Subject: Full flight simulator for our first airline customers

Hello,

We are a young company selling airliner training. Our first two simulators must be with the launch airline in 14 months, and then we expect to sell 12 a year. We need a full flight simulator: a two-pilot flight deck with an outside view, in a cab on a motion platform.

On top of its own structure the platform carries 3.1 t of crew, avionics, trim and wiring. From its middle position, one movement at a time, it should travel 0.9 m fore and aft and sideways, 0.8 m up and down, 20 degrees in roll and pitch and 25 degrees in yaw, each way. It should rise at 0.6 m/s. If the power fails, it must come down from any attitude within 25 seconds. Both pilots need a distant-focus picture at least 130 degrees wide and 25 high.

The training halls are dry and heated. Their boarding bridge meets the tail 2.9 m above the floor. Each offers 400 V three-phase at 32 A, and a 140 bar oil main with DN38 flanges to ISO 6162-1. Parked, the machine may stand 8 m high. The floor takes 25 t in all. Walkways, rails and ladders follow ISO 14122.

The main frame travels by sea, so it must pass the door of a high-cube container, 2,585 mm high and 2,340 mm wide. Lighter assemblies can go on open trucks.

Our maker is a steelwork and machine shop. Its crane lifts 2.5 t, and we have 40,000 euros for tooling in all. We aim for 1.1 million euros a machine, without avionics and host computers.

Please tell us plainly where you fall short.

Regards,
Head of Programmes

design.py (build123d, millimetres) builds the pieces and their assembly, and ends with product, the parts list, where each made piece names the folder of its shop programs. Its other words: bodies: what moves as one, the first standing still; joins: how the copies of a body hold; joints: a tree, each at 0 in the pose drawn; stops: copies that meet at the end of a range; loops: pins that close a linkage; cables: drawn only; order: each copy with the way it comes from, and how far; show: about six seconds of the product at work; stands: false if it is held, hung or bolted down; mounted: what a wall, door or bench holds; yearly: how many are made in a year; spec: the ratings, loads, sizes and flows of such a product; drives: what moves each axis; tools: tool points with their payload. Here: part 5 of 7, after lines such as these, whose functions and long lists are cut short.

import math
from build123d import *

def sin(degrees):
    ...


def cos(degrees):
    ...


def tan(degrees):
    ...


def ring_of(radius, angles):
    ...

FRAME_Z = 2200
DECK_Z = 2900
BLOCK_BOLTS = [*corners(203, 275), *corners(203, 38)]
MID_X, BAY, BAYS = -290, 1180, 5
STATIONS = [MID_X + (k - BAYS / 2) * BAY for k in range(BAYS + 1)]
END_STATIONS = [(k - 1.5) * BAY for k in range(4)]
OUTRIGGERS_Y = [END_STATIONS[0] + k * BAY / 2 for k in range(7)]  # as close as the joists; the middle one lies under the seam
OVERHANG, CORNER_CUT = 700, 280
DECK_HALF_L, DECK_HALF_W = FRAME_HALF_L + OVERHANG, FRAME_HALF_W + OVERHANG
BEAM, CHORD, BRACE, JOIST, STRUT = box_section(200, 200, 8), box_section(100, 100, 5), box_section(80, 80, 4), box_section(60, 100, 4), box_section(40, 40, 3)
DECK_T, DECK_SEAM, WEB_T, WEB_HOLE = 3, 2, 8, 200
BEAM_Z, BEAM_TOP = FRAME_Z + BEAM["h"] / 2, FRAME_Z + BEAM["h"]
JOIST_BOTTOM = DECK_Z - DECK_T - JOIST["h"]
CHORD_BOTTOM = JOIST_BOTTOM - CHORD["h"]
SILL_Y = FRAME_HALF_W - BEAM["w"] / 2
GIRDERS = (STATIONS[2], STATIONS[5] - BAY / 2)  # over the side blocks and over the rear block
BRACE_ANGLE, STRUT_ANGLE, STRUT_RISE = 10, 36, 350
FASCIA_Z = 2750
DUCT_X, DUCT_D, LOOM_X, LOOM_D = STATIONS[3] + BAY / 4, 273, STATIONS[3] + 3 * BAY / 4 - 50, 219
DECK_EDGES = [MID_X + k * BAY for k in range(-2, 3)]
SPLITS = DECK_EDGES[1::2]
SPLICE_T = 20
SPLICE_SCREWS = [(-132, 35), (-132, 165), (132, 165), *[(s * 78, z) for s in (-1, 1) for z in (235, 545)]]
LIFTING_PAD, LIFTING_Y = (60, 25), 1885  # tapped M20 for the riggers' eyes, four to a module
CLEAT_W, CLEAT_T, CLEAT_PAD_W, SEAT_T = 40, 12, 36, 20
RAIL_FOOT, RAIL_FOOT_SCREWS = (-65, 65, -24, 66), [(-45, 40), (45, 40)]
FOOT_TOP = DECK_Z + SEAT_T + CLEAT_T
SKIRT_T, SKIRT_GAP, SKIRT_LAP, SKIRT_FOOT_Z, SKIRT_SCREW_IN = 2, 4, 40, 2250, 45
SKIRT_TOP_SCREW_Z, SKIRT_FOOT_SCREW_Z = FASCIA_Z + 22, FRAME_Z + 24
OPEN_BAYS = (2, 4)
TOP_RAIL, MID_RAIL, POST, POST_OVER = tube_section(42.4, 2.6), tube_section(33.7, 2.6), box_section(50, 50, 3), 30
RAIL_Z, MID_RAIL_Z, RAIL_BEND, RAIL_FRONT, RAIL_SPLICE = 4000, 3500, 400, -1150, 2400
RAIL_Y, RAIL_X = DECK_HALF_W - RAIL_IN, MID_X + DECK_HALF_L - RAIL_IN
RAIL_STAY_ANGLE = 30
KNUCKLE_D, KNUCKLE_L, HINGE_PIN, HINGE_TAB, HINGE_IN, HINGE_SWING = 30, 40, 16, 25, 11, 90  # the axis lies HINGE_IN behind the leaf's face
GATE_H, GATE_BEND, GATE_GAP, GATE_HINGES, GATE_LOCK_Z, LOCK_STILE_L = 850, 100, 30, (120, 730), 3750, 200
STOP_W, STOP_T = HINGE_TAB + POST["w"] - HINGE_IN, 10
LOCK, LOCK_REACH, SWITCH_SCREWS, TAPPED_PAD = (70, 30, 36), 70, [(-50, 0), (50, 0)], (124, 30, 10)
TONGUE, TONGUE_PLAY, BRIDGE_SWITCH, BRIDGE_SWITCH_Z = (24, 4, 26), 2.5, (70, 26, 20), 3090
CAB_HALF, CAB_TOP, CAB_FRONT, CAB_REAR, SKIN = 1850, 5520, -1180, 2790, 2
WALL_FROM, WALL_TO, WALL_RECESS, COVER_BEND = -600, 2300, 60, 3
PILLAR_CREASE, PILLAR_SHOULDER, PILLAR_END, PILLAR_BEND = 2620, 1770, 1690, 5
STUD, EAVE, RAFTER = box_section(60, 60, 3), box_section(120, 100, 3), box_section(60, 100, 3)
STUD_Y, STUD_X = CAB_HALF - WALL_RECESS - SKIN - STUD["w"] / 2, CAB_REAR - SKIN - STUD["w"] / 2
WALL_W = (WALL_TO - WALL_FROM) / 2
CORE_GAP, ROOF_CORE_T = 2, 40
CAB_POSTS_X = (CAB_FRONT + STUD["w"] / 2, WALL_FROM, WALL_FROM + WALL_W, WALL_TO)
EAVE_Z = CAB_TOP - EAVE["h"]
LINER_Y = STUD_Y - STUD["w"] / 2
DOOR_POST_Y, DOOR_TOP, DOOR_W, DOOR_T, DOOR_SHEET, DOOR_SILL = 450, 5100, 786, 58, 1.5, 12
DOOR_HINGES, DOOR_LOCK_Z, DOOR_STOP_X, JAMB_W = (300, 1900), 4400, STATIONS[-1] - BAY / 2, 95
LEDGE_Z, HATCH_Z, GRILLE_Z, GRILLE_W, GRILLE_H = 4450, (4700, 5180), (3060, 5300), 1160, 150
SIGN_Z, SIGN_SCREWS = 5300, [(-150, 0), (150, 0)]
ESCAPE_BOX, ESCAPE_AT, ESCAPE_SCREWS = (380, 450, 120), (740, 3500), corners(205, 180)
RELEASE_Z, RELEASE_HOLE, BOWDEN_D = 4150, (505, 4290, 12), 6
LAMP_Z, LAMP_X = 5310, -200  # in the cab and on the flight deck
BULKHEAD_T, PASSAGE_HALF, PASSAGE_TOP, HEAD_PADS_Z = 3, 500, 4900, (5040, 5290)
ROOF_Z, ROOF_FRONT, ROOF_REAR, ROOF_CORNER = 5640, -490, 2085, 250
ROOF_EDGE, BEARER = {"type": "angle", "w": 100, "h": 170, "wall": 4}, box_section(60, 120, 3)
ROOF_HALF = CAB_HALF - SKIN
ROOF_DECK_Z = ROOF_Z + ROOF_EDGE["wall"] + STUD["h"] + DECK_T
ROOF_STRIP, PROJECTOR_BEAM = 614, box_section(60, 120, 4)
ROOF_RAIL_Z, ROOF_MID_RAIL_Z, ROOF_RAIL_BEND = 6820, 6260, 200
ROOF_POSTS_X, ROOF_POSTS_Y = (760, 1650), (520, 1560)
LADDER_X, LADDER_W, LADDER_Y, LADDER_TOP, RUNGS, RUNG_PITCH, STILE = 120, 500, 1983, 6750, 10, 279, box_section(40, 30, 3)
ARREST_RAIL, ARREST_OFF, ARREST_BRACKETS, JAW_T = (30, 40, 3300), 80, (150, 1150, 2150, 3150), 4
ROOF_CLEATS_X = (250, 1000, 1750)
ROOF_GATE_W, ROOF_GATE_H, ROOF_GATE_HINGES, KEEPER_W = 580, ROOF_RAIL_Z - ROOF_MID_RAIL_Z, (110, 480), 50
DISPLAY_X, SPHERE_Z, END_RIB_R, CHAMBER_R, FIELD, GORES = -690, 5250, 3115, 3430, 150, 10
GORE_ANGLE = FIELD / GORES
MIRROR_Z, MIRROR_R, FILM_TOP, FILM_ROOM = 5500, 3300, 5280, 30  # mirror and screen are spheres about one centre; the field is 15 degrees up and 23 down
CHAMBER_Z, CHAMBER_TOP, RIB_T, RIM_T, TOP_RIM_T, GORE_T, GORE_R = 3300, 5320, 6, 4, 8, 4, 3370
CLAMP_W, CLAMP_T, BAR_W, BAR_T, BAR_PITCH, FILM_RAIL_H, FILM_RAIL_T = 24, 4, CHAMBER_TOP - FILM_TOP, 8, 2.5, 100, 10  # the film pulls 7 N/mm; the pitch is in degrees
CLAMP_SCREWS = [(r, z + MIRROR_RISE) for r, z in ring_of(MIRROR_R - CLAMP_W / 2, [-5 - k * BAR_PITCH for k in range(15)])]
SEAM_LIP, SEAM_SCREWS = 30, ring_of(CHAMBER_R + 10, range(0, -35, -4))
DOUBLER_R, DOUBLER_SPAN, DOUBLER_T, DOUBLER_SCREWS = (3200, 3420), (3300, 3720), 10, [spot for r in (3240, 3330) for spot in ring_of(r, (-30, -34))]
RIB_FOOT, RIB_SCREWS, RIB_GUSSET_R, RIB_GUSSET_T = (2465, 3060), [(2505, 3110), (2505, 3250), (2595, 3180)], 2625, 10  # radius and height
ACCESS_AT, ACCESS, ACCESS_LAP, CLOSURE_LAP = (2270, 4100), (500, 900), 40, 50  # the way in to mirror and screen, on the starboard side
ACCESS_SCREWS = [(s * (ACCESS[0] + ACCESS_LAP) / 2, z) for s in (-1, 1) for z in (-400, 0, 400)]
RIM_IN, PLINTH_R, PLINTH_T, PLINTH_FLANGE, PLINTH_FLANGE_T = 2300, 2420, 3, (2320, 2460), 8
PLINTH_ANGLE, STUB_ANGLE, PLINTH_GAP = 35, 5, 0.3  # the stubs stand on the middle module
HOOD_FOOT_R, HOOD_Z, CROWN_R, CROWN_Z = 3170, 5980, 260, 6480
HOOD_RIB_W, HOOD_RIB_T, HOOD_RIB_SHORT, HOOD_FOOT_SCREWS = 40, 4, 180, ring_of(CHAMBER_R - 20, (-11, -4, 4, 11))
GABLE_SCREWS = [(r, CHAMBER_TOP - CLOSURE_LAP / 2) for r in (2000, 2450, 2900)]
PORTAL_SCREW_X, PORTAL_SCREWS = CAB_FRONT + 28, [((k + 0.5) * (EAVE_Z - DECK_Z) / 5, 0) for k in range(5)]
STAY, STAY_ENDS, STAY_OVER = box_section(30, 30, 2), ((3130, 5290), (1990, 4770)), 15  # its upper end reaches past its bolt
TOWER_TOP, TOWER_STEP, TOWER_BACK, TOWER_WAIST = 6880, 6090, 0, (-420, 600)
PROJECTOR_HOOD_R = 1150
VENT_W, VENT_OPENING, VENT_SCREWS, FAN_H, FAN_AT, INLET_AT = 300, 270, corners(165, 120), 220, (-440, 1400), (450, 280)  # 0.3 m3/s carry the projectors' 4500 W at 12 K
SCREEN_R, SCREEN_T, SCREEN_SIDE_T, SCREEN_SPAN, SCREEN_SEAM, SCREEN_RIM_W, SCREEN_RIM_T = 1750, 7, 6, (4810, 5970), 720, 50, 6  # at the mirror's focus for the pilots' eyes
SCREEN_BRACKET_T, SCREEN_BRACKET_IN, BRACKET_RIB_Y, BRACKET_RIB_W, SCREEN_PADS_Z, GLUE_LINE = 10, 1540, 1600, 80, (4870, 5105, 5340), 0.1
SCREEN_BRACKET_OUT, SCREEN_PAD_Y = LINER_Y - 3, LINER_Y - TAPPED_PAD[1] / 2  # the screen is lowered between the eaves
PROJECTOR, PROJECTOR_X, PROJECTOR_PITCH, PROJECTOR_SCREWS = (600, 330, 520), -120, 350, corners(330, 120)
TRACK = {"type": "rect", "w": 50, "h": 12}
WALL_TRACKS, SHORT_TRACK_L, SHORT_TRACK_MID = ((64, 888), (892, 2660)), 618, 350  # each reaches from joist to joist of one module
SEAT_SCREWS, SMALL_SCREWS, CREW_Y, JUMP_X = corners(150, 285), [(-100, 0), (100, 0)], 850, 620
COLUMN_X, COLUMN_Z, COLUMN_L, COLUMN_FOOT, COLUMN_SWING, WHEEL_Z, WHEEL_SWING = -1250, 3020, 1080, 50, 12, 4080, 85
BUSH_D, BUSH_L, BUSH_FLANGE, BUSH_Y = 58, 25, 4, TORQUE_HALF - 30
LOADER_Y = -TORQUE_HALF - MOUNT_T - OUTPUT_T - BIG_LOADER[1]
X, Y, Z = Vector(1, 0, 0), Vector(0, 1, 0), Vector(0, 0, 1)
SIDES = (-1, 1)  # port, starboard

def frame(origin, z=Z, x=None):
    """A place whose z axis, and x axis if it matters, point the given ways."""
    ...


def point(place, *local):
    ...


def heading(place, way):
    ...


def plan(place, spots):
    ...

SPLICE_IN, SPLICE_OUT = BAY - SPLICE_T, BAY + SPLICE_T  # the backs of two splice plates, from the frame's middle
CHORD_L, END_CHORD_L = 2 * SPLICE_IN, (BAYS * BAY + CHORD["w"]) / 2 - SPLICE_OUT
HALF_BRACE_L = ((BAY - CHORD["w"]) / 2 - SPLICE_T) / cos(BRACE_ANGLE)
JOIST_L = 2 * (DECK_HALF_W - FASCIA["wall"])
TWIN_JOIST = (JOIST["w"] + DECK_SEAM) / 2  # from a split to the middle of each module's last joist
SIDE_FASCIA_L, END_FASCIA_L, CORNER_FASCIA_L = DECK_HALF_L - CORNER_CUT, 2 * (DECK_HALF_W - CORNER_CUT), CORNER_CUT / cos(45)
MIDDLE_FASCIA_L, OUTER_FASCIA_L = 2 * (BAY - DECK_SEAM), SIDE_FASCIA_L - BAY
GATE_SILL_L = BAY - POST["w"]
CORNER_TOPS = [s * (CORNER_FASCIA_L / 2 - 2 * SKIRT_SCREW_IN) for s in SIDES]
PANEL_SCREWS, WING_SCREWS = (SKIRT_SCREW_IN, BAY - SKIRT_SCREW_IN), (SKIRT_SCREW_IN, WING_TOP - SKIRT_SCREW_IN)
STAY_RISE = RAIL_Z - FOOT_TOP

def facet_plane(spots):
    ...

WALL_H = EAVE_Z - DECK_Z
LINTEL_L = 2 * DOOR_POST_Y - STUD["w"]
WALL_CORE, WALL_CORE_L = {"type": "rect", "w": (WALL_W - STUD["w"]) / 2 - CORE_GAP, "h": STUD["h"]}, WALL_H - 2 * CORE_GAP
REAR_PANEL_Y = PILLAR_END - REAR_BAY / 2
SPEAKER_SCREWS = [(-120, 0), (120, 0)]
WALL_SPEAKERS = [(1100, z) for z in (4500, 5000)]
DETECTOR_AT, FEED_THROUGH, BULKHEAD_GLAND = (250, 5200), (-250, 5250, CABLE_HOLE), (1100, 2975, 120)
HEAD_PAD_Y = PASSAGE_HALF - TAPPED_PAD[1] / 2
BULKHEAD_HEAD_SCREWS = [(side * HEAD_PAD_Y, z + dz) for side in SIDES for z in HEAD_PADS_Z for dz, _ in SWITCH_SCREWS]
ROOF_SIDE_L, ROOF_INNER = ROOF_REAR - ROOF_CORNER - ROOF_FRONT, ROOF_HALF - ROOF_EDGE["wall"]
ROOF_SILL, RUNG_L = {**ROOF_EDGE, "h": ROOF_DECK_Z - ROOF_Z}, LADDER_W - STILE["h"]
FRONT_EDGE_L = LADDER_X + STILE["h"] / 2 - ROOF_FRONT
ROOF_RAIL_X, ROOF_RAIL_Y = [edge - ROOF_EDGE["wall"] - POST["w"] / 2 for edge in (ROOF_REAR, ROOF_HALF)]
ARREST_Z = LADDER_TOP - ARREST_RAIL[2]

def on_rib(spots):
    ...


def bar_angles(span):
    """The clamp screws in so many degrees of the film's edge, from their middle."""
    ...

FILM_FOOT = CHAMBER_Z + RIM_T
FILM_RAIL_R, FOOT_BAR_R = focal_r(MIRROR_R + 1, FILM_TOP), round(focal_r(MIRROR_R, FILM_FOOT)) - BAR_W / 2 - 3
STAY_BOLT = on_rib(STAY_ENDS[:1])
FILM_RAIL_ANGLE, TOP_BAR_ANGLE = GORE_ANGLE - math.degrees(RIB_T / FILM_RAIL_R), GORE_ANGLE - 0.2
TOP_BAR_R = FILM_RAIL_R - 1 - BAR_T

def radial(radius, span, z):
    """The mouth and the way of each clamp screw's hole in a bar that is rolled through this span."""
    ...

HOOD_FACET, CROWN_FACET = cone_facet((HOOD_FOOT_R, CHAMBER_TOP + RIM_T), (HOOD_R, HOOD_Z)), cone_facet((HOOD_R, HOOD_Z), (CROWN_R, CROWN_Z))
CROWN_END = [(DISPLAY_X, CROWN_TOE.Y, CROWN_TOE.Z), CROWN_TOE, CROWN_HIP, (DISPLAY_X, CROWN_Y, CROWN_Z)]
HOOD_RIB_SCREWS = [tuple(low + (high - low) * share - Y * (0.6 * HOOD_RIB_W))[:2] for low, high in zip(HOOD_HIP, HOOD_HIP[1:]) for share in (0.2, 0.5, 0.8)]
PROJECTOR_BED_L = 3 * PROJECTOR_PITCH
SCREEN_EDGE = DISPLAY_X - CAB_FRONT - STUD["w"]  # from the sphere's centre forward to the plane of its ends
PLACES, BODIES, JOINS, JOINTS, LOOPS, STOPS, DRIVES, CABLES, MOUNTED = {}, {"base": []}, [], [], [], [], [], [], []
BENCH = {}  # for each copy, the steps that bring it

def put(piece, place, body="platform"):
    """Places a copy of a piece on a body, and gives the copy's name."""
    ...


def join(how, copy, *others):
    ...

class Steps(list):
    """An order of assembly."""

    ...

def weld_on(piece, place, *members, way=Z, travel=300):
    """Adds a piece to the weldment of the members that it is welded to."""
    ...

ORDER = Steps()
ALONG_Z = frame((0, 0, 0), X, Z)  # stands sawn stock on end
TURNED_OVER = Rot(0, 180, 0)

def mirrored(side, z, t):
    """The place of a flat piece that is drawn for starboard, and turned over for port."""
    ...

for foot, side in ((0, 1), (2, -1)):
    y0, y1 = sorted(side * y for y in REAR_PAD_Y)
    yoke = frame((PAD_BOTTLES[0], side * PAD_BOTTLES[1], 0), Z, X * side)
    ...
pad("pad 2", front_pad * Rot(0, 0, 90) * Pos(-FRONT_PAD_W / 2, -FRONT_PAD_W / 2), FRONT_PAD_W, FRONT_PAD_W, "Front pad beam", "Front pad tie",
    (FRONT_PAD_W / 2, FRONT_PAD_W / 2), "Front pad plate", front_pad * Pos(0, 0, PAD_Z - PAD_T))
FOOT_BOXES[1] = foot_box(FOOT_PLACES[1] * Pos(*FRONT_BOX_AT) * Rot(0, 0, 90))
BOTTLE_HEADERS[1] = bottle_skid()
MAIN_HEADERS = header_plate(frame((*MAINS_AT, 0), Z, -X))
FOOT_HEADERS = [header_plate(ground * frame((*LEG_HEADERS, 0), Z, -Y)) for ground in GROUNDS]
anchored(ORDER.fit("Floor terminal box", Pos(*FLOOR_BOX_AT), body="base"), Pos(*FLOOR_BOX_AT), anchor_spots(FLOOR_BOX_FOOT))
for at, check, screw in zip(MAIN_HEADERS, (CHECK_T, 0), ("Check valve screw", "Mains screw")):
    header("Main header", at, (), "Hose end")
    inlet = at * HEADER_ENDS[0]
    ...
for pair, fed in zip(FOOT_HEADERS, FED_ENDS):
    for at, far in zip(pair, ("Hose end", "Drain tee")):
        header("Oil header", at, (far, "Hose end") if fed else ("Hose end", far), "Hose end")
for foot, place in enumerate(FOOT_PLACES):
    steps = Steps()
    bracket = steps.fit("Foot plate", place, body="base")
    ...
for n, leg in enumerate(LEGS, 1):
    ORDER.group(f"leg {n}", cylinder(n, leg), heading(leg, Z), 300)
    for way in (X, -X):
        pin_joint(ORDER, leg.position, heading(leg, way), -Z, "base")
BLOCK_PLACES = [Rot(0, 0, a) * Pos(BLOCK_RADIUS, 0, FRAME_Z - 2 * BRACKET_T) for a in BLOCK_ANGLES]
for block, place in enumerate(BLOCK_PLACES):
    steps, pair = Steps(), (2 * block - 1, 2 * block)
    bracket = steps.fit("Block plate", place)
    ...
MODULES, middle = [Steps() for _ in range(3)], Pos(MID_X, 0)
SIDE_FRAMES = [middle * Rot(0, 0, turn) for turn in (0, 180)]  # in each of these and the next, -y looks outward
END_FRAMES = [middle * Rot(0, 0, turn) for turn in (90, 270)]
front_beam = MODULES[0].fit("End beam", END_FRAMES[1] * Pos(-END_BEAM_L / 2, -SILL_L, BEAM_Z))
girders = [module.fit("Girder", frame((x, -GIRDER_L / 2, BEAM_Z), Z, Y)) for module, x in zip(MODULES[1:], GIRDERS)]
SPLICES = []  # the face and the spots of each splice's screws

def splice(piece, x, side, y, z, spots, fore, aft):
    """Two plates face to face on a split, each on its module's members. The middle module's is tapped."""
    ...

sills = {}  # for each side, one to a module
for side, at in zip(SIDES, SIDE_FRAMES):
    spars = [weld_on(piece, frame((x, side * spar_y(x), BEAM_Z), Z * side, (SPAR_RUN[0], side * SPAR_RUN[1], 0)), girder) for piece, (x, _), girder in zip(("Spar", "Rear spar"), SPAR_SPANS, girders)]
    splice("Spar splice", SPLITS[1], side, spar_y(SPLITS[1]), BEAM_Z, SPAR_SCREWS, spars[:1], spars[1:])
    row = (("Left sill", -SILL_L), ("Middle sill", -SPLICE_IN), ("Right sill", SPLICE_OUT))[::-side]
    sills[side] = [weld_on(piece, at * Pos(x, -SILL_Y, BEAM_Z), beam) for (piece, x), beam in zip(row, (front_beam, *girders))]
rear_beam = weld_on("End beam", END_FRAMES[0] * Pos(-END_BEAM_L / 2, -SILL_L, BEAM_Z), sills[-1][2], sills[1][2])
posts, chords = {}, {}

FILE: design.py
for side in SIDES:
    row = [weld_on("Truss post", Pos(x, side * SILL_Y, BEAM_TOP) * ALONG_Z, sills[side][k // 2]) for k, x in enumerate(STATIONS)]
    posts |= {(k, side): post for k, post in enumerate(row)}
    halves = []
    for k in range(BAYS):
        way = -1 if k % 2 else 1
        start = (STATIONS[k + (way < 0)] + way * CHORD["w"] / 2, side * SILL_Y, (BEAM_TOP + CHORD_BOTTOM - (BAY - CHORD["w"]) * tan(BRACE_ANGLE)) / 2)
        place = frame(start, Y * -way, (way * cos(BRACE_ANGLE), 0, sin(BRACE_ANGLE)))
        if way > 0:
            weld_on("Truss brace", place, *row[k:k + 2])
        else:
            halves.append([weld_on("Half brace", place * Pos(x, 0), post) for x, post in zip((HALF_BRACE_L + 2 * SPLICE_T / cos(BRACE_ANGLE), 0), row[k:])])
    spans = (("End chord", -SPLICE_OUT - END_CHORD_L), ("Top chord", -SPLICE_IN), ("End chord", SPLICE_OUT))
    chords[side] = [weld_on(piece, Pos(MID_X + x, side * SILL_Y, CHORD_BOTTOM + CHORD["h"] / 2), *row[2 * k:2 * k + 2]) for k, (piece, x) in enumerate(spans)]
    for k, x in enumerate(SPLITS):
        splice("Truss splice", x, side, SILL_Y, FRAME_Z, SPLICE_SCREWS, *[[sills[side][k + j], halves[k][j], chords[side][k + j]] for j in (0, 1)])
for k, end in ((BAYS, rear_beam), (0, front_beam)):
    posts |= {(k, side / 2): weld_on("End post", Pos(STATIONS[k], side * BAY / 2, BEAM_TOP) * ALONG_Z, end) for side in SIDES}
webs = {x: [weld_on("Girder web", frame((x - s * WEB_T / 2, 0, BEAM_TOP), X * s, Y * s), girder) for s in SIDES] for x, girder in zip(GIRDERS, girders)}


def module_at(x):
    return sum(x > split for split in SPLITS)


JOIST_Z = JOIST_BOTTOM + JOIST["h"] / 2
JOISTS_X = [x + s * TWIN_JOIST for x in (STATIONS[0] + k * BAY / 2 for k in range(2 * BAYS + 1)) for s in (SIDES if x in SPLITS else [0])]
joists = {x: weld_on("Joist", frame((x, -JOIST_L / 2, JOIST_Z), Z, Y), *[chords[side][module_at(x)] for side in SIDES], *webs.get(x, [])) for x in JOISTS_X}


def joists_near(x, reach):
    return [joist for at, joist in joists.items() if abs(at - x) <= reach]


def strut(x, y, out, post, joist):
    foot = Vector(x, y, JOIST_BOTTOM - STRUT_RISE) + out * (CHORD["w"] / 2)
    weld_on("Outrigger strut", frame(foot, out.cross(Z), out * cos(STRUT_ANGLE) + Z * sin(STRUT_ANGLE)), post, joist, way=out)


for k, x in enumerate(STATIONS):
    for side in SIDES:
        strut(x, side * SILL_Y, Y * side, posts[k, side], joists[x])
outriggers = {}
for k, way in ((BAYS, 1), (0, -1)):
    outriggers[way] = [weld_on("Outrigger", frame((STATIONS[k] + way * JOIST["w"] / 2, y, JOIST_Z), Z, X * way), joists[STATIONS[k]]) for y in OUTRIGGERS_Y]
    for y, key, arm in zip(END_STATIONS, (-1, -0.5, 0.5, 1), outriggers[way][::2]):
        strut(STATIONS[k], y, X * way, posts[k, key], arm)
under_posts = [*[(x, LINER_Y) for x in (*CAB_POSTS_X, 0)], (0, PASSAGE_HALF + STUD["w"])]

for x, y in [*[(x, side * y) for x, y in under_posts for side in SIDES], (COLUMN_X, LOADER_Y), (COLUMN_X, BUSH_Y)]:
    fore, aft = next(pair for pair in zip(JOISTS_X, JOISTS_X[1:]) if pair[1] > x)
    weld_on("Deck block" if aft - fore == BAY / 2 else "Short deck block", Pos(fore + JOIST["w"] / 2, y, JOIST_Z), joists[fore], joists[aft])
for k, y in enumerate(OUTRIGGERS_Y[:-1]):
    weld_on("Deck block", frame((STUD_X, y + JOIST["w"] / 2, JOIST_Z), Z, Y), *outriggers[1][k:k + 2])
DECK = {}  # for each side, the plates from nose to tail
for side in SIDES:
    DECK[side] = [weld_on(piece, Pos(x, 0) * mirrored(side, DECK_Z - DECK_T, DECK_T), *joists_near(x + BAY / 2, BAY / 2))
                  for piece, x in zip(("Deck plate", "Deck plate", "Duct deck plate", "Service deck plate"), DECK_EDGES)]
    for x, way in ((DECK_EDGES[0], -1), (DECK_EDGES[-1], 1)):
        place = Pos(x, 0) * Rot(0, 0, 90 - 90 * way) * mirrored(side * way, DECK_Z - DECK_T, DECK_T)
        end = weld_on("Gate deck plate" if way > 0 > side else "End deck plate", place, *joists_near(x + way * BAY / 2, BAY / 2), *outriggers[way][3::side])
        DECK[side].insert(BAYS * (way > 0), end)


def deck_at(x, y):
    return DECK[1 if y > 0 else -1][sum(x > edge for edge in DECK_EDGES)]


_, trunk = [weld_on(piece, Pos(x, 0, FRAME_Z) * ALONG_Z, deck_at(x, -1), deck_at(x, 1), way=-Z, travel=800) for piece, x in (("Duct spigot", DUCT_X), ("Cable trunk", LOOM_X))]
SIDE_EDGES = [at * Pos(0, -DECK_HALF_W, FASCIA_Z) for at in SIDE_FRAMES]  # the middle of each fascia's lower edge
END_EDGES = [at * Pos(0, -DECK_HALF_L, FASCIA_Z) for at in END_FRAMES]
CORNER_EDGES = [at * Pos(half, 0) * Rot(0, 0, 45) * Pos(CORNER_FASCIA_L / 2, 0) for at, half in zip(SIDE_EDGES + END_EDGES, [SIDE_FASCIA_L] * 2 + [END_FASCIA_L / 2] * 2)]
fascias = {}  # for each side, one to a module; no deck plate has a free edge
for side, at in zip(SIDES, SIDE_EDGES):
    row = (("Left fascia", -SIDE_FASCIA_L), ("Middle fascia", -MIDDLE_FASCIA_L / 2), ("Right fascia", BAY))[::-side]
    fascias[side] = [weld_on(piece, at * Pos(x, 0), *joists_near(DECK_EDGES[2 * k], BAY), *DECK[side][2 * k:2 * k + 2], way=Y * side) for k, (piece, x) in enumerate(row)]
    for x in STATIONS:
        weld_on("Lifting pad", Pos(x, side * LIFTING_Y, DECK_Z), deck_at(x, side))
nose = weld_on("End fascia", END_EDGES[1] * Pos(-END_FASCIA_L / 2, 0), *outriggers[-1], DECK[-1][0], DECK[1][0], way=-X)
sill = weld_on("Gate sill", END_EDGES[0] * Pos(-GATE_SILL_L / 2, 0), outriggers[1][3], DECK[-1][-1], DECK[1][-1], way=X)
tails = {side: weld_on(piece, END_EDGES[0] * Pos(x, 0), sill, *outriggers[1][3 + side::side], DECK[side][-1], way=X)
         for side, piece, x in ((-1, "Left gate fascia", -END_FASCIA_L / 2), (1, "Right gate fascia", GATE_SILL_L / 2))}
for at, pair in zip(CORNER_EDGES, ((fascias[-1][2], tails[-1]), (fascias[1][0], nose), (fascias[1][2], tails[1]), (fascias[-1][0], nose))):
    weld_on("Corner fascia", at * Pos(-CORNER_FASCIA_L / 2, 0), *pair, way=-heading(at, Y))


def platform_frame():
    """The modules are bolted together on trestles, and the whole is craned on to the upper blocks."""
    steps = Steps()
    for k, name, way in ((1, "middle", Z), (0, "front", -X), (2, "rear", X)):
        steps.group(name + " module", MODULES[k], way)
    for face, spots in SPLICES:
        for side in SIDES:
            steps.screw("Splice screw", face, [spot for spot in spots if spot[0] * side > 0], way=[heading(face, Z) * 60, heading(face, X) * (120 * side), Z * -700])
    ORDER.group("frame", steps, Z, 400)
    for place in BLOCK_PLACES:
        ORDER.screw("Bracket bolt", place * Rot(180, 0, 0), BLOCK_BOLTS)


def cleat(member, base, corner, up, out):
    """Where a member meets a base: a cleat on the one, over a tapped pad on the other. up: out of the base; out: out of the member. Gives the screw's seat."""
    place = frame(Vector(corner) + out * (CLEAT_W / 2), up, out)
    weld_on("Cleat pad", place, base, way=up, travel=50)
    weld_on("Cleat", place * Pos(0, 0, SEAT_T), member, way=out, travel=50)
    return place * Pos(0, 0, SEAT_T + CLEAT_T)


def rail_foot(member, x, y, inward):
    """A foot under a post or stile, over a tapped pad on the deck. Gives the screws' seat."""
    place = frame((x, y, DECK_Z), Z, inward.cross(Z))
    weld_on("Rail pad", place, deck_at(x, y))
    weld_on("Rail foot", place * Pos(0, 0, SEAT_T), member, way=-Z)
    return place * Pos(0, 0, SEAT_T + CLEAT_T)


def bolt_down(seats, spots=((0, 0),)):
    for seat in seats:
        ORDER.screw("Cleat screw", seat, spots, travel=35)


def post_place(spot, inward):
    """Stands a post on a spot, with its z axis inward and its rail holes along the edge."""
    return frame(spot, inward, Z)


def leaf_hinges(steps, name, places, post, leaf):
    """Welds two hinges to a leaf; the places lie on the axis, with +x toward the post. Gives the halves of the last."""
    for at in places:
        fixed, moving = steps.bring([put("Hinge pin half", at), put("Hinge eye half", at, name)], heading(at, X), 100)
        join("weld", fixed, post)
        join("weld", moving, leaf)
    return [fixed, moving]


def guard_lock(name, hinge, stop, place):
    """Screws a leaf's lock to its two pads, and lists the hinge. The leaf latches as it falls shut, and stays latched through a stop or a power cut."""
    seats = [(place * Pos(0, y, TAPPED_PAD[2]), body) for y, body in ((0, "platform"), (LOCK_REACH, name))]
    pair = ORDER.bring([put(piece, *seat) for piece, seat in zip(("Guard lock", "Lock tongue"), seats)], heading(place, Z), 100)
    for seat, body in seats:
        ORDER.screw("Button screw", seat * Pos(0, 0, 4), SWITCH_SCREWS, body, 20)
    JOINTS.append({"name": name, "type": "hinge", "on": "platform", "moves": name, "at": hinge.position, "axis": heading(hinge, Z), "range": [0, HINGE_SWING], "holds_by": pair})
    STOPS.extend([{"joint": name, "at": 0, "between": pair}, {"joint": name, "at": HINGE_SWING, "between": stop}])


GATE_LOCK = frame((RAIL_X + POST["w"] / 2, POST["w"] / 2 - BAY / 2 - TAPPED_PAD[1] / 2, GATE_LOCK_Z), X, -Z)
BRIDGE_PAD = Pos(0, 0, BRIDGE_SWITCH_Z - GATE_LOCK_Z) * GATE_LOCK


def gate(steps, post):
    """It hangs on the starboard rail's last post, and opens on to the docked bridge, since the walkway is narrower than the leaf. Gives its hinge, and the two copies that meet when it is open."""
    half, aside = POST["w"] / 2, Steps()
    hinge = frame((RAIL_X + half - HINGE_IN, BAY / 2 - half - HINGE_TAB, RAIL_Z - GATE_H), Z, Y)
    leaf = frame((RAIL_X, hinge.position.Y - HINGE_TAB - POST["w"], hinge.position.Z), -X, -Y)
    stile = aside.fit("Gate stile", leaf * frame((-half, -half, 0), Z, Y), body="gate")
    bow = aside.fit("Gate bow", leaf, X, body="gate", weld=[stile])
    aside.fit("Gate bar", leaf * Pos(0, MID_RAIL_Z - hinge.position.Z), X, body="gate", weld=[stile, bow])
    edge = aside.fit("Lock stile", Pos(RAIL_X, POST["w"] + GATE_GAP - BAY / 2, GATE_LOCK_Z - LOCK_STILE_L / 2) * ALONG_Z, X, body="gate", weld=[bow])
    aside.fit("Tapped pad", GATE_LOCK * Pos(0, LOCK_REACH), X, body="gate", weld=[edge])
    leaf_hinges(aside, "gate", [hinge * Pos(0, 0, z) for z in GATE_HINGES], post, stile)
    steps.group("gate", aside, X)
    stops = [steps.fit("Leaf stop", Pos(hinge.position + Vector(HINGE_IN, HINGE_IN, z + KNUCKLE_L + STOP_T)), X, weld=[post]) for z in GATE_HINGES]
    return hinge, [stile, stops[0]]


def walkway_rails():
    """Each side is welded and painted on the bench, and bolted to the deck."""
    for side in SIDES:
        steps, inward, feet = Steps(), Y * -side, []
        bends = steps.bring([put(piece, mirrored(side, z, 0)) for piece, z in (("Corner top rail", RAIL_Z), ("Corner mid rail", MID_RAIL_Z))])

        def post(x, y, facing, way, travel, rails):
            stand = steps.fit("Rail post", post_place((x, side * y, FOOT_TOP), facing), way, travel, weld=rails)
            feet.append(rail_foot(stand, x, side * y, facing))
            return stand

        post(STATIONS[-1], RAIL_Y, inward, -X, 400, bends)
        for y in END_STATIONS[:1:-1]:
            last = post(RAIL_X, y, -X, inward, 1400, bends)
        runs = [steps.fit(piece, frame((RAIL_SPLICE, side * RAIL_Y, z), Z, -X), weld=[bend]) for piece, z, bend in zip(("Side top rail", "Side mid rail"), (RAIL_Z, MID_RAIL_Z), bends)]
        for x in STATIONS[-2:1:-1]:
            post(x, RAIL_Y, inward, -X, x - RAIL_FRONT + 50, runs)
        foot, slant = Vector(RAIL_FRONT + 40, side * (RAIL_Y - STAY_RISE * tan(RAIL_STAY_ANGLE)), FOOT_TOP), Vector(0, side * sin(RAIL_STAY_ANGLE), cos(RAIL_STAY_ANGLE))
        stay = steps.fit("Rail stay", frame(foot, X * -side, slant), -slant, 100, weld=[runs[0]])
        feet.append(rail_foot(stay, foot.X, foot.Y, -inward))
        if side < 0:
            for place in (GATE_LOCK, BRIDGE_PAD):
                steps.fit("Tapped pad", place, X, weld=[last])
        else:
            hung = gate(steps, last)
        ORDER.group(f"walkway rail {side}", steps, Z, 1300)
        bolt_down(feet, RAIL_FOOT_SCREWS)
    guard_lock("gate", *hung, GATE_LOCK)
    panel_unit("Bridge switch", BRIDGE_PAD * Pos(0, 0, TAPPED_PAD[2]), SWITCH_SCREWS)


def skirts():
    def hang(piece, at, tops, feet):
        out = -heading(at, Y)
        ORDER.fit(piece, at, out)
        spots = [(x, SKIRT_TOP_SCREW_Z - FASCIA_Z, SKIRT_T) for x in tops] + [(x, SKIRT_FOOT_SCREW_Z - FASCIA_Z, SKIRT_T - OVERHANG) for x in feet]
        ORDER.screw("Button screw", at * frame((0, 0, 0), -Y, X), spots, travel=20)

    for at in CORNER_EDGES:
        hang("Skirt corner", at, CORNER_TOPS, ())
    for at, bays in zip(SIDE_EDGES + END_EDGES, (BAYS, BAYS, 3, 3)):
        for k in range(bays):
            if at is not SIDE_EDGES[0] or k not in OPEN_BAYS:
                hang("Skirt panel", at * Pos((k - bays / 2) * BAY, 0), PANEL_SCREWS, PANEL_SCREWS)
        for piece, way in (("Right skirt wing", 1), ("Left skirt wing", -1)):
            hang(piece, at * Pos(way * bays * BAY / 2, 0), [way * x for x in WING_SCREWS], [way * WING_SCREWS[0]])


def facing_side(y, t):
    """The place of a panel drawn in x and z, whose inner face lies at y."""
    return frame((0, y + t if y > 0 else y, 0), -Y, X)


def facing_aft(x, t, side=1, y=0, z=0):
    """The place of a panel drawn in y and z, whose front face lies at x; for port it is turned over."""
    return frame((x + t * (side < 0), y, z), X * side, Y * side)


def facet_place(spots, t, side=1):
    """The place of a facet, or for port of its mirror image: the same panel turned over."""
    plane = facet_plane(spots)
    if side > 0:
        return plane.location
    origin, x, z = [Vector(v.X, -v.Y, v.Z) for v in (plane.origin + plane.z_dir * t, plane.x_dir, plane.z_dir)]
    return frame(origin, -z, x)


DOOR_FACE = STUD_X - STUD["w"] / 2  # the inner face of the rear posts and of the door
DOOR_HINGE = frame((DOOR_FACE + HINGE_IN, STUD["w"] / 2 - DOOR_POST_Y + HINGE_TAB, DECK_Z), Z, -Y)
DOOR_LOCK = frame((DOOR_FACE, DOOR_POST_Y - (STUD["w"] - TAPPED_PAD[1]) / 2, DOOR_LOCK_Z), -X, -Z)
SIGN = frame((DOOR_FACE, 0, SIGN_Z), X, Y)
RELEASE = frame((STUD_X, DOOR_POST_Y + STUD["w"] / 2, RELEASE_Z), Y, Z)
CAB_LAMP = frame((0, 0, LAMP_Z), X, Y)
EAVE_MID = EAVE_Z + EAVE["h"] / 2
PORTAL_SEATS = {side: frame((PORTAL_SCREW_X, side * CAB_HALF, DECK_Z), Y * side, Z) for side in SIDES}
SCREEN_PADS = {side: [frame((CAB_FRONT + STUD["w"] - TAPPED_PAD[2], side * SCREEN_PAD_Y, z), X, Z) for z in SCREEN_PADS_Z] for side in SIDES}


def cab_post(x, y):
    return put("Cab post", Pos(x, y, DECK_Z) * ALONG_Z)


def post_cleat(post, x, y, out, above=None):
    """At a post's foot, or at its head under the given member."""
    corner = Vector(x, y, EAVE_Z if above else DECK_Z) + out * (STUD["w"] / 2)
    return cleat(post, above or deck_at(x, y), corner, -Z if above else Z, out)


def side_wall(side):
    """Welded, painted and skinned on the bench, and bolted to the deck. Gives its eave and its last post."""
    weldment, steps, out, y = Steps(), Steps(), Y * side, side * STUD_Y
    row = weldment.bring([cab_post(x, y) for x in CAB_POSTS_X])
    eave = weld_on("Eave beam", Pos(CAB_FRONT, side * (CAB_HALF - EAVE["w"] / 2), EAVE_MID), *row)
    for place in SCREEN_PADS[side]:
        weld_on("Tapped pad", place, row[0], way=-out)
    steps.group(f"wall frame {side}", weldment)
    for k in (0, 1):
        shift = Pos(WALL_FROM + k * WALL_W + 0.5, 0, DECK_Z)
        lining = steps.fit("Wall lining", shift * facing_side(side * (LINER_Y - SKIN), SKIN), -out, glue=row[k + 1:k + 3])
        boards = [frame((WALL_FROM + (k + 0.5) * WALL_W + s * WALL_CORE["w"] / 2, y, DECK_Z + CORE_GAP), Y, Z) for s in SIDES]
        cores = [steps.fit("Wall core", board, out, glue=[lining]) for board in boards]
        steps.fit("Wall skin", shift * facing_side(side * (STUD_Y + STUD["w"] / 2), SKIN), out, glue=[*cores, *row[k + 1:k + 3]])
    clinched(steps, "Portal cover", mirrored(side, DECK_Z, WALL_H), SKIN, [(PORTAL_SEATS[side], PORTAL_SCREWS)], [out * 10, X * -700], glue=row[:1])
    ORDER.group(f"side wall {side}", steps, Z, 1300)
    bolt_down(post_cleat(post, x, y, -out) for post, x in zip(row, CAB_POSTS_X))
    return eave, row[-1]


def cab_door(post):
    """It opens inward, since the walkway is narrower than the door. Gives the two copies that meet when it is open."""
    steps, leaf = Steps(), Pos(DOOR_FACE + DOOR_T, DOOR_HINGE.position.Y + HINGE_TAB, DECK_Z + DOOR_SILL)
    tray = steps.fit("Door tray", leaf, body="door")
    liner = steps.fit("Door liner", leaf * facing_aft(-DOOR_T, DOOR_SHEET), -X, body="door", weld=[tray])
    for x, way, skin in ((0, X, tray), (-DOOR_T, -X, liner)):
        steps.fit("Door handle", leaf * frame((x, DOOR_W - 90, 950), way.cross(Z), way), way, body="door", weld=[skin])
    steps.fit("Tapped pad", DOOR_LOCK * Pos(0, LOCK_REACH), -X, body="door", weld=[liner])
    leaf_hinges(steps, "door", [DOOR_HINGE * Pos(0, 0, z) for z in DOOR_HINGES], post, tray)
    BENCH[post].group("door", steps, X)
    return [liner, weld_on("Leaf stop", frame((DOOR_STOP_X, DOOR_HINGE.position.Y - HINGE_IN, DECK_Z), -X, -Y), deck_at(DOOR_STOP_X, -1))]


def rear_wall(wall_ends):
    """It comes with its door hung, and is bolted to the deck and to the side walls' last posts."""
    weldment, steps, ys, seats = Steps(), Steps(), (DOOR_POST_Y, PILLAR_END + STUD["w"] / 2), []
    pairs = {side: [cab_post(STUD_X, side * y) for y in ys] for side in SIDES}
    weldment.bring(pairs[-1] + pairs[1])
    lintel = weld_on("Door lintel", frame((STUD_X, -LINTEL_L / 2, DOOR_TOP + 35), Z, Y), pairs[-1][0], pairs[1][0], way=X)
    head = weld_on("Rear header", frame((STUD_X, 5 - PILLAR_SHOULDER, EAVE_MID), Z, Y), *pairs[-1], *pairs[1])
    for side, end in zip(SIDES, wall_ends):
        weld_on("Rear ledge", frame((STUD_X, side * (DOOR_POST_Y + STUD["w"] / 2), LEDGE_Z), Z, Y * side), *pairs[side], way=X)
        link = weld_on("Corner link", Pos(WALL_TO, side * STUD_Y, EAVE_MID), head)
        seats += [post_cleat(end, WALL_TO, side * STUD_Y, X, link), *[post_cleat(post, STUD_X, side * y, Y * way) for post, y, way in zip(pairs[side], ys, (side, -side))]]
    for place in (DOOR_LOCK, RELEASE):
        weld_on("Tapped pad", place, pairs[1][0], way=heading(place, Z))
    stop = cab_door(pairs[-1][0])
    steps.group("rear wall frame", weldment)
    ladder = frame((DOOR_FACE, *ESCAPE_AT), X, Y)
    for side, jamb in zip(SIDES, (-DOOR_POST_Y, DOOR_POST_Y + STUD["w"] / 2 - JAMB_W)):
        y, pair = side * REAR_PANEL_Y, pairs[side]
        place = facing_aft(DOOR_FACE - SKIN, SKIN, 1, y, DECK_Z)
        panel = steps.fit("Rear panel", place, -X, glue=pair) if side < 0 else clinched(steps, "Escape panel", place, SKIN, [(ladder, ESCAPE_SCREWS)], -X, glue=pair)
        if side > 0:
            steps.fit("Release grommet", frame((DOOR_FACE, *RELEASE_HOLE[:2]), X), X, 30, snap=[panel])
        for z in GRILLE_Z:
            steps.fit("Vent grille", facing_aft(DOOR_FACE, SKIN, 1, y, z), X, glue=[panel])
        steps.fit("Rear hatch", facing_aft(DOOR_FACE, 5, 1, y), X, glue=[panel])
        steps.fit("Pillar cover", mirrored(side, DECK_Z, CAB_TOP - DECK_Z), Z, CAB_TOP - DECK_Z + 50, glue=pair[1:])
        steps.fit("Rear roof skin", mirrored(side, CAB_TOP, SKIN), glue=[head])
        steps.fit("Door jamb", facing_aft(CAB_REAR - SKIN, SKIN, 1, jamb, DECK_Z), X, glue=pair[:1])
    clinched(steps, "Door head panel", facing_aft(DOOR_FACE - BULKHEAD_T, BULKHEAD_T), BULKHEAD_T, [(SIGN, SIGN_SCREWS)], -X, glue=[lintel, head])
    ORDER.group("rear wall", steps, [Z * 40, X * 100, Z * 2700])
    bolt_down(seats)
    guard_lock("door", DOOR_HINGE, stop, DOOR_LOCK)
    for at in (("Motion lamp", SIGN, SIGN_SCREWS), ("Door release", RELEASE * Pos(0, 0, TAPPED_PAD[2]), SWITCH_SCREWS), ("Escape ladder", ladder, ESCAPE_SCREWS)):
        panel_unit(*at)


def clinched(steps, piece, place, t, units, way=Z, travel=300, **joins):
    """Brings a sheet, with nuts pressed into its back for each unit's (place, screws)."""
    aside = Steps()
    sheet = aside.fit(piece, place, **joins)
    for face, screws in units:
        join("press", sheet, *aside.screw("Clinch nut", face * Pos(0, 0, -t) * TURNED_OVER, [(-x, y) for x, y in screws], travel=8))
    steps.group(sheet.lower() + " with nuts", aside, way, travel)
    return sheet


def bulkhead_sheet(steps, piece, side, units, ring, gland, members):
    place = facing_aft(-BULKHEAD_T, BULKHEAD_T, side)
    sheet = clinched(steps, piece, place, BULKHEAD_T, [at[1:] for at in units], -X, glue=members)
    steps.fit(ring, place * Pos(*gland[:2], BULKHEAD_T), X, 30, snap=[sheet])
    for at in units:
        panel_unit(*at, steps)


def bulkhead(side):
    """Gives each of its two posts, with its place and the side for its cleats."""
    steps, x = Steps(), STUD["w"] / 2
    stands = [(cab_post(x, side * y), x, side * y, Y * way) for y, way in ((PASSAGE_HALF + STUD["w"] / 2, side), (LINER_Y - 2 * SKIN - STUD["w"] / 2, -side))]
    for stand in stands:
        weldment = Steps()
        steps.group(weldment.bring(stand[0]).lower() + " with cleats", weldment)
    for z in HEAD_PADS_Z:
        weld_on("Tapped pad", frame((TAPPED_PAD[2], side * HEAD_PAD_Y, z), -X, Z), stands[0][0], way=-X)
    speakers = [("Speaker", frame((0, side * y, z), X, Y), SPEAKER_SCREWS) for y, z in WALL_SPEAKERS]
    bulkhead_sheet(steps, "Bulkhead", side, speakers, "Bulkhead grommet", BULKHEAD_GLAND, [stand[0] for stand in stands])
    ORDER.group(f"bulkhead {side}", steps, Z, 2800)
    bolt_down(post_cleat(*stand) for stand in stands)
    return stands


def cab_roof(eaves, stands):
    """Four sandwich panels on three rafters, bolted to the eaves and to the bulkheads' posts."""
    steps, xs = Steps(), (RAFTER["w"] / 2, WALL_TO / 2, WALL_TO - RAFTER["w"] / 2)
    rafters = steps.bring([put("Rafter", frame((x, EAVE["w"] - CAB_HALF, EAVE_MID), Z, Y)) for x in xs])
    seats = [cleat(rafter, eave, (x + way * RAFTER["w"] / 2, side * (CAB_HALF - EAVE["w"]), EAVE_Z + 30), Y * -side, X * way)
             for rafter, x, way in zip(rafters, xs, (1, 1, -1)) for side, eave in zip(SIDES, eaves)]
    seats += [post_cleat(*stand, rafters[0]) for stand in stands]
    for side in SIDES:
        for k in (0, 1):
            panel, x = Steps(), WALL_TO / 2 + (k - 0.5) * (WALL_TO - RAFTER["w"]) / 2
            skin = panel.fit("Roof skin", Pos(k * WALL_TO / 2, 0) * mirrored(side, CAB_TOP, SKIN), glue=rafters[k:k + 2])
            core = panel.fit("Roof core", frame((x, 0, CAB_TOP - ROOF_CORE_T / 2), Z, Y * side), -Z, glue=[skin])
            panel.fit("Ceiling skin", Pos(x, 0) * mirrored(side, CAB_TOP - ROOF_CORE_T - SKIN, SKIN), -Z, glue=[core])
            steps.group(f"roof panel {side} {k}", panel)
    ORDER.group("cab roof", steps, Z, 900)
    for seat in seats:
        x, y, _ = seat.position
        ORDER.fit("Cleat screw", seat, [heading(seat, Z) * 35, Z * -150, X * 80, Y * -y, X * (-400 - x)])
    steps, units = Steps(), [("Smoke detector", frame((0, *DETECTOR_AT), X, Y), SWITCH_SCREWS), ("Cabin lamp", CAB_LAMP, SMALL_SCREWS)]
    bulkhead_sheet(steps, "Bulkhead head", 1, units, "Sheet grommet", FEED_THROUGH, [])
    ORDER.group("bulkhead head", steps, [Z * 60, X * -300, Z * 800])
    ORDER.screw("Panel screw", frame((-BULKHEAD_T, 0, 0), -X, -Y), BULKHEAD_HEAD_SCREWS)


def panel_unit(piece, place, screws, steps=ORDER, way=None, travel=100, screw="Panel screw"):
    """A bought unit whose flange is held by button screws."""
    steps.fit(piece, place, way or heading(place, Z), travel)
    steps.screw(screw, place * Pos(0, 0, 4), screws, travel=300)


def bolted_unit(piece, place, screws, steps=ORDER, way=None):
    panel_unit(piece, place, screws, steps, way, screw="Short unit screw")


def roof_gate(steps, post):
    """It closes the rail at the ladder's head by itself, and opens on to the roof."""
    half, aside, name = POST["w"] / 2, Steps(), "roof gate"
    hinge = frame((ROOF_POSTS_X[0] - half - HINGE_TAB, ROOF_RAIL_Y - half + HINGE_IN, ROOF_MID_RAIL_Z), Z, X)
    leaf = frame((hinge.position.X - HINGE_TAB - POST["w"], ROOF_RAIL_Y, ROOF_MID_RAIL_Z), Y, -X)
    stile = aside.fit("Roof gate stile", leaf * frame((-half, -half, 0), Z, Y), body=name)
    aside.fit("Roof gate bow", leaf, -Y, body=name, weld=[stile])
    closer = leaf_hinges(aside, name, [hinge * Pos(0, 0, z) for z in ROOF_GATE_HINGES], post, stile)
    steps.group(name, aside, -Y)
    stops = [steps.fit("Leaf stop", hinge * Pos(HINGE_IN, -HINGE_IN - STOP_W, z + KNUCKLE_L + STOP_T), -Y, weld=[post]) for z in ROOF_GATE_HINGES]
    keepers = [steps.fit("Gate keeper", Pos(leaf.position + Vector(0, half, z)), Y, weld=[post]) for z in ROOF_GATE_HINGES]
    JOINTS.append({"name": name, "type": "hinge", "on": "platform", "moves": name, "at": hinge.position, "axis": Z, "range": [0, HINGE_SWING], "holds_by": closer})
    STOPS.extend([{"joint": name, "at": 0, "between": [stile, keepers[0]]}, {"joint": name, "at": HINGE_SWING, "between": [stile, stops[0]]}])


INLETS = [Pos(INLET_AT[0], side * INLET_AT[1], ROOF_DECK_Z) for side in SIDES]

def roof_deck(eaves):
    """Deck and rails are welded and painted on the bench, and bolted to the eaves. Gives the deck's plates, and the edges on each side of the ladder."""
    steps, half, under, seats = Steps(), ROOF_HALF - ROOF_CORNER, ROOF_DECK_Z - DECK_T, []
    joists = steps.bring([put("Roof joist", frame((x, -ROOF_INNER, under - STUD["h"] / 2), Z, Y)) for x in (ROOF_POSTS_X[0], sum(ROOF_POSTS_X) / 2, ROOF_POSTS_X[1])])
    stubs = [steps.fit("Roof stub", Pos(ROOF_POSTS_X[1] + STUD["w"] / 2, side * y, under - STUD["h"] / 2), weld=joists[-1:]) for side in SIDES for y in ROOF_POSTS_Y]
    beds = [PROJECTOR_X + s * PROJECTOR_SCREWS[0][0] for s in SIDES]
    beams = steps.bring([put("Projector beam", frame((x, EAVE["w"] - CAB_HALF, under - PROJECTOR_BEAM["h"] / 2), Z, Y)) for x in beds])
    decks = {0: clinched(steps, "Roof middle plate", Pos(0, 0, under), DECK_T, [(at, VENT_SCREWS) for at in INLETS], weld=joists + beams)}
    decks |= {side: steps.fit("Roof side plate", mirrored(side, under, DECK_T), weld=joists + beams) for side in SIDES}
    rear = steps.fit("Roof rear edge", frame((ROOF_REAR, -half, ROOF_Z), Z, Y), X, weld=[*decks.values(), *stubs])
    edges = {-1: [steps.fit("Roof side edge", Pos(ROOF_FRONT, -ROOF_HALF, ROOF_Z), -Y, weld=[decks[-1]])], 1: []}
    for piece, x in (("Roof front edge", FRONT_EDGE_L), ("Roof sill", FRONT_EDGE_L + RUNG_L), ("Roof aft edge", ROOF_SIDE_L)):
        edges[1].append(steps.fit(piece, frame((ROOF_FRONT + x, ROOF_HALF, ROOF_Z), Z, -X), Y, weld=[decks[1], *edges[1][-1:]]))
    for side, eave in zip(SIDES, eaves):
        join("weld", edges[side][-1], *joists)
        y = CAB_HALF - EAVE["w"] + BEARER["w"]
        bearer = steps.fit("Roof bearer", Pos(ROOF_FRONT, side * (y - BEARER["w"] / 2), (CAB_TOP + ROOF_Z) / 2), -Z, weld=edges[side] + beams)
        seats += [cleat(bearer, eave, (x, side * y, CAB_TOP), Z, Y * side) for x in ROOF_CLEATS_X]
        steps.fit("Roof corner", Pos(ROOF_REAR - ROOF_CORNER, side * half, ROOF_Z) * Rot(0, 0, -90 * (side < 0)), weld=[rear, edges[side][-1]])
        batten = (TOWER_WAIST[0] + PROJECTOR_HOOD_R / 2 - SHORT_TRACK_MID, side * (TOWER_WAIST[1] - SKIN - TRACK["h"] / 2), ROOF_DECK_Z + TRACK["w"] / 2)
        steps.fit("Short track", frame(batten, Y * side, X), weld=[decks[0]])
    for x in beds:
        steps.fit("Projector bed", frame((x, -PROJECTOR_BED_L / 2, ROOF_DECK_Z + TRACK["h"] / 2), Z, Y), weld=[decks[0]])
    before = []
    for side, hand in zip(SIDES, ("Port", "Starboard")):
        aside = Steps()
        rails = aside.bring([put(f"{hand} roof {rail} rail", mirrored(side, z, 0)) for rail, z in (("top", ROOF_RAIL_Z), ("mid", ROOF_MID_RAIL_Z))])
        for x in ROOF_POSTS_X[::-1]:
            first = aside.fit("Roof post", post_place((x, side * ROOF_RAIL_Y, ROOF_DECK_Z), Y * -side), -X, 1750, weld=[*rails, decks[side], edges[side][-1]])
        for y in ROOF_POSTS_Y[::-1]:
            aside.fit("Roof post", post_place((ROOF_RAIL_X, side * y, ROOF_DECK_Z), -X), Y * -side, 1750, weld=[*rails, decks[side * (y > ROOF_STRIP)], rear])
        if side > 0:
            roof_gate(aside, first)
        steps.group(f"roof rail {side}", aside, Z, 200)
        JOINS.extend([a, b, "weld"] for a, b in zip(before, rails))
        before = rails
    ORDER.group("roof deck", steps)
    bolt_down(seats)
    return decks, edges[1][::2]


def roof_ladder(edges):
    """Its top rung and one more between the ties lie level with the roof deck."""
    steps, xs, top = Steps(), (LADDER_X, LADDER_X + LADDER_W), DECK_Z + RUNGS * RUNG_PITCH
    stiles = steps.bring([put("Ladder stile", frame((x, LADDER_Y, FOOT_TOP), X, Z)) for x in xs])
    for k in range(RUNGS):
        steps.fit("Ladder rung", Pos(LADDER_X + STILE["h"] / 2, LADDER_Y, top - k * RUNG_PITCH), Y, weld=stiles)
    ties = [steps.fit("Ladder tie", frame((x, ROOF_HALF, top), X, Y), -Y, weld=[stile]) for x, stile in zip(xs, stiles)]
    steps.fit("Ladder rung", Pos(LADDER_X + STILE["h"] / 2, (ROOF_HALF + LADDER_Y - STILE["w"] / 2) / 2, top), weld=ties)
    heads = [cleat(tie, edge, (x + way * STILE["h"] / 2, ROOF_HALF, top), Y, X * way) for tie, edge, x, way in zip(ties, edges, xs, SIDES)]
    feet = [rail_foot(stile, x, LADDER_Y, -Y) for stile, x in zip(stiles, xs)]
    ORDER.group("ladder", steps, [Z * 30, Y * 200, Z * 4000])
    bolt_down(heads)
    bolt_down(feet, RAIL_FOOT_SCREWS)
    ORDER.fit("Fall arrester", Pos(LADDER_X, LADDER_Y, ARREST_Z), -X, 100)
    for piece, way in (("Arrester bolt", 1), ("Arrester nut", -1)):
        ORDER.screw(piece, frame((LADDER_X, LADDER_Y + way * (STILE["w"] / 2 + JAW_T), ARREST_Z), Y * way, Z), [(z, 0) for z in ARREST_BRACKETS], way=[Y * (25 + 45 * way), X * 200, Y * 300, Z * 3400])


def bearing(angle):
    """A frame on the display's axis whose x points so many degrees to port of straight ahead."""
    return Pos(DISPLAY_X, 0) * Rot(0, 0, 180 + angle)


def upright(angle, offset):
    """The place of a rib or closure: x outward, y up from the sphere's centre; it is thickened toward starboard from the offset."""
    return bearing(angle) * frame((0, offset, SPHERE_Z), -Y, X)


BAY_ANGLES = [(k + 0.5) * GORE_ANGLE - FIELD / 2 for k in range(GORES)]
SECTOR_ANGLES = [a + GORE_ANGLE / 2 for a in BAY_ANGLES[::2]]
SUCTION_BAY = 3
RIB_ANGLES = [k * GORE_ANGLE - FIELD / 2 for k in range(GORES + 1)]


def plinth():
    """Each rib's gusset lies on its port side; only the last one lies to starboard."""
    start = -FIELD / 2
    for name, span in (("Plinth stub", STUB_ANGLE), *[("Plinth", PLINTH_ANGLE)] * 4, ("Plinth stub", STUB_ANGLE)):
        under = [start + 1, start + span - 1] if span == PLINTH_ANGLE else [math.copysign(FIELD / 2, start)]
        decks = dict.fromkeys(deck_at(*plan(bearing(angle), [(PLINTH_R, 0)])[0]) for angle in under)
        wall = weld_on(name + " wall", bearing(start + PLINTH_GAP / 2) * Pos(0, 0, DECK_Z), *decks)
        for k, angle in enumerate(RIB_ANGLES):
            if start <= angle - (k == GORES) < start + span:
                place = upright(angle, RIB_T / 2 + RIB_GUSSET_T if k < GORES else -RIB_T / 2)
                weld_on("Rib gusset", place, wall, deck_at(*plan(place, [((PLINTH_R + RIB_GUSSET_R) / 2, 0)])[0]), travel=500)
        weld_on(name + " flange", bearing(start + span / 2) * Pos(0, 0, CHAMBER_Z - PLINTH_FLANGE_T), wall)
        start += span


def screen():
    """Rims, brackets and their ribs are welded on the bench; the panels are bonded in, and the whole is screwed to the cab's front posts."""
    steps, back, rims = Steps(), DISPLAY_X - SCREEN_EDGE, []
    brackets = {side: steps.fit("Screen bracket", facing_aft(back, SCREEN_BRACKET_T, side)) for side in SIDES}
    for side in SIDES:
        steps.fit("Bracket rib", Pos(back + SCREEN_BRACKET_T, 0) * facing_side(side * BRACKET_RIB_Y, SCREEN_BRACKET_T), X, weld=[brackets[side]])
    for piece, z in (("Screen rim", SCREEN_SPAN[0] - SCREEN_RIM_T), ("Screen top rim", SCREEN_SPAN[1])):
        for side in SIDES:
            rims.append(steps.fit(piece, Pos(DISPLAY_X, 0) * mirrored(side, z, SCREEN_RIM_T), -X, 100, weld=[brackets[side], *rims[-1:] * (side > 0)]))
    middle = steps.fit("Screen panel", Pos(DISPLAY_X, 0, SPHERE_Z), -X, 400, glue=rims)
    for k, (side, piece) in enumerate(zip(SIDES, ("Port screen panel", "Starboard screen panel"))):
        steps.fit(piece, Pos(DISPLAY_X, 0, SPHERE_Z), Vector(-1, side, 0).normalized(), 500, glue=[middle, brackets[side], *rims[k::2]])
    ORDER.group("screen", steps, [X * 5, Z * 1500])
    for side in SIDES:
        for seat in SCREEN_PADS[side]:
            ORDER.screw("Floor screw", seat * Pos(0, 0, TAPPED_PAD[2] + SCREEN_BRACKET_T), SWITCH_SCREWS, way=[X * 30, Z * 1500])


def seam_bolts(steps, angle, t, spots):
    """Screws and nuts through two ribs that lie back to back."""
    face = upright(angle, -t)
    steps.screw("Floor screw", face, spots, travel=20)
    steps.screw("Seam nut", face * Pos(0, 0, -2 * t) * Rot(180, 0, 0), [(x, -y) for x, y in spots], travel=20)


def on_end_rib(side, height, spots):
    """A face that looks aft, at this height over the outside of an end rib, and a rib's spots on it."""
    place = upright(-side * FIELD / 2, -side * (RIB_T / 2 + height))
    return place * Rot(90 - 90 * side, 0, 0), [(x, side * y) for x, y in spots]


ACCESS_SEAT = upright(-FIELD / 2, -RIB_T / 2 - SKIN) * Pos(*on_rib([ACCESS_AT])[0])


def chamber_half(side):
    """Five bays between the seam and an end rib, with the side closure."""
    steps, end = Steps(), -side * FIELD / 2
    ribs = steps.bring([put("Seam rib", upright(0, RIB_T / 2 * (side < 0))),
                        *[put("Mirror rib" if angle < FIELD / 2 else "End rib", upright(-side * angle, RIB_T / 2)) for angle in RIB_ANGLES if angle > 0]])
    for k, angle in enumerate(-side * a for a in BAY_ANGLES if a > 0):
        at, pair = bearing(angle), ribs[k:k + 2]
        rim = steps.fit("Suction rim" if angle == BAY_ANGLES[SUCTION_BAY] else "Lower rim", at * Pos(0, 0, CHAMBER_Z), heading(at, X), 600, weld=pair)
        rail = steps.fit("Film rail", bearing(angle - FILM_RAIL_ANGLE / 2) * Pos(0, 0, CHAMBER_TOP - FILM_RAIL_H), weld=pair)
        gore = steps.fit("Mirror gore", at * frame((0, 0, SPHERE_Z), -Y, X), heading(at, X), weld=[*pair, rim])
        steps.fit("Upper rim", at * Pos(0, 0, CHAMBER_TOP - TOP_RIM_T), weld=[*pair, rail, gore])
    place, aft = upright(end, -side * RIB_T / 2 + SKIN * (side < 0)), heading(bearing(end), Y) * -side
    closure = steps.fit("Side closure", place, aft, weld=ribs[-1:]) if side < 0 else clinched(steps, "Access closure", place, SKIN, [(ACCESS_SEAT, ACCESS_SCREWS)], aft, weld=ribs[-1:])
    (r0, z0), (r1, z1) = STAY_ENDS
    bolt = point(bearing(end), r0, -side * (RIB_T / 2 + SKIN + STAY["w"] / 2), z0)
    steps.fit("Mirror stay", frame(bolt, aft, heading(bearing(end), (r1 - r0, 0, z1 - z0))) * Pos(-STAY_OVER, 0), aft, weld=[closure])
    steps.fit("Rib doubler", upright(end, -side * RIB_T / 2 + DOUBLER_T * (side < 0)), aft)
    steps.screw("Rib screw", *on_end_rib(side, DOUBLER_T, DOUBLER_SCREWS))
    steps.fit("Closure angle", mirrored(side, DECK_Z, WALL_H), aft, glue=[closure])
    return steps


def mirror_chamber():
    steps = Steps()
    for side in SIDES:
        steps.group(f"chamber half {side}", chamber_half(side), Y * side)
    seam_bolts(steps, 0, RIB_T / 2, SEAM_SCREWS)
    ORDER.group("mirror", steps, Z, 3000)
    for k, angle in enumerate(RIB_ANGLES):
        way = -1 if k < GORES else 1
        moves = [heading(bearing(angle), step) for step in (Y * (30 * way), X * 1200)]
        ORDER.bring([put("Rib screw", bearing(angle) * frame((r, way * RIB_T / 2, z), Y * way)) for r, z in RIB_SCREWS], moves if 0 < k < GORES else moves[:1])
    for seat in PORTAL_SEATS.values():
        ORDER.screw("Button screw", seat * Pos(0, 0, SKIN), PORTAL_SCREWS, travel=20)


def mirror_film():
    """Only screwed bars hold it, so it is renewed from inside, through the hatch."""
    ORDER.fit("Mirror film", bearing(-FIELD / 2) * Pos(0, 0, SPHERE_Z), Z, 2100)
    for side in SIDES:
        place = upright(-side * FIELD / 2, side * (RIB_T / 2 + 1) + CLAMP_T * (side > 0))
        inward = heading(place, Z) * -side
        ORDER.fit("Film clamp", place, [inward * 10, heading(place, X) * -300])
        ORDER.bring([put("Button screw", frame(point(place, x, y, CLAMP_T * (side < 0)), inward)) for x, y in CLAMP_SCREWS], inward, 20)
    for angle in SECTOR_ANGLES:
        place = bearing(angle) * Pos(0, 0, FILM_FOOT + 1)
        ORDER.fit("Foot film bar", place, Z, 20)
        ORDER.screw("Output screw", place * Pos(0, 0, BAR_T), ring_of(FOOT_BAR_R, bar_angles(2 * GORE_ANGLE)), travel=30)
    for angle in BAY_ANGLES:
        place = bearing(angle - TOP_BAR_ANGLE / 2) * Pos(0, 0, FILM_TOP)
        ORDER.fit("Top film bar", place, Z, 60)
        for at, out in radial(TOP_BAR_R, TOP_BAR_ANGLE, BAR_W / 2):
            ORDER.screw("Bar screw", place * frame(at, -out), [(0, 0)], travel=30)


def display_hood():
    """Five welded sectors are bolted together on the floor, and screwed down on the chamber."""
    steps, last = Steps(), len(SECTOR_ANGLES) - 1
    for k, middle in enumerate(SECTOR_ANGLES):
        aside, lower, upper = Steps(), [], []
        foot = aside.fit("Hood flange", bearing(middle) * Pos(0, 0, CHAMBER_TOP))
        for angle in BAY_ANGLES[2 * k:2 * k + 2]:
            lower.append(aside.fit("Hood panel", bearing(angle) * facet_place(HOOD_FACET, SKIN), weld=[foot, *lower]))
            upper.append(aside.fit("Crown panel", bearing(angle) * facet_place(CROWN_FACET, SKIN), weld=lower[-1:] + upper))
        if middle == 0:
            aside.fit("Crown cap", bearing(0) * Pos(0, 0, CROWN_Z), weld=upper)
        for way, end, hood, crown in zip(SIDES, (0, last), lower, upper):
            angle = middle + way * GORE_ANGLE
            if k == end:
                aside.fit("Crown end panel", facet_place(CROWN_END, SKIN, -way), weld=[crown])
                clinched(aside, "Hood gable", upright(angle, RIB_T / 2 * (way > 0)), RIB_T / 2, [on_end_rib(-way, 0, on_rib(GABLE_SCREWS))], X, weld=[hood])
            else:
                aside.fit("Hood rib", upright(angle, HOOD_RIB_T * (way < 0)), heading(bearing(angle), Y * way), weld=[foot, hood, crown])
        steps.group(f"hood sector {k + 1}", aside, heading(bearing(middle), X) if middle else Z)
        if k:
            seam_bolts(steps, middle - GORE_ANGLE, HOOD_RIB_T, HOOD_RIB_SCREWS)
    ORDER.group("hood", steps, Z, 1000)
    for angle in SECTOR_ANGLES:
        ORDER.screw("Panel screw", bearing(angle) * Pos(0, 0, CHAMBER_TOP + RIM_T), HOOD_FOOT_SCREWS, travel=20)
    for side in SIDES:
        ORDER.screw("Button screw", *on_end_rib(side, SKIN, on_rib(GABLE_SCREWS)), travel=20)
        ORDER.screw("Stay bolt", *on_end_rib(side, SKIN + STAY["w"], STAY_BOLT))
    panel_unit("Access hatch", ACCESS_SEAT, ACCESS_SCREWS, travel=30)
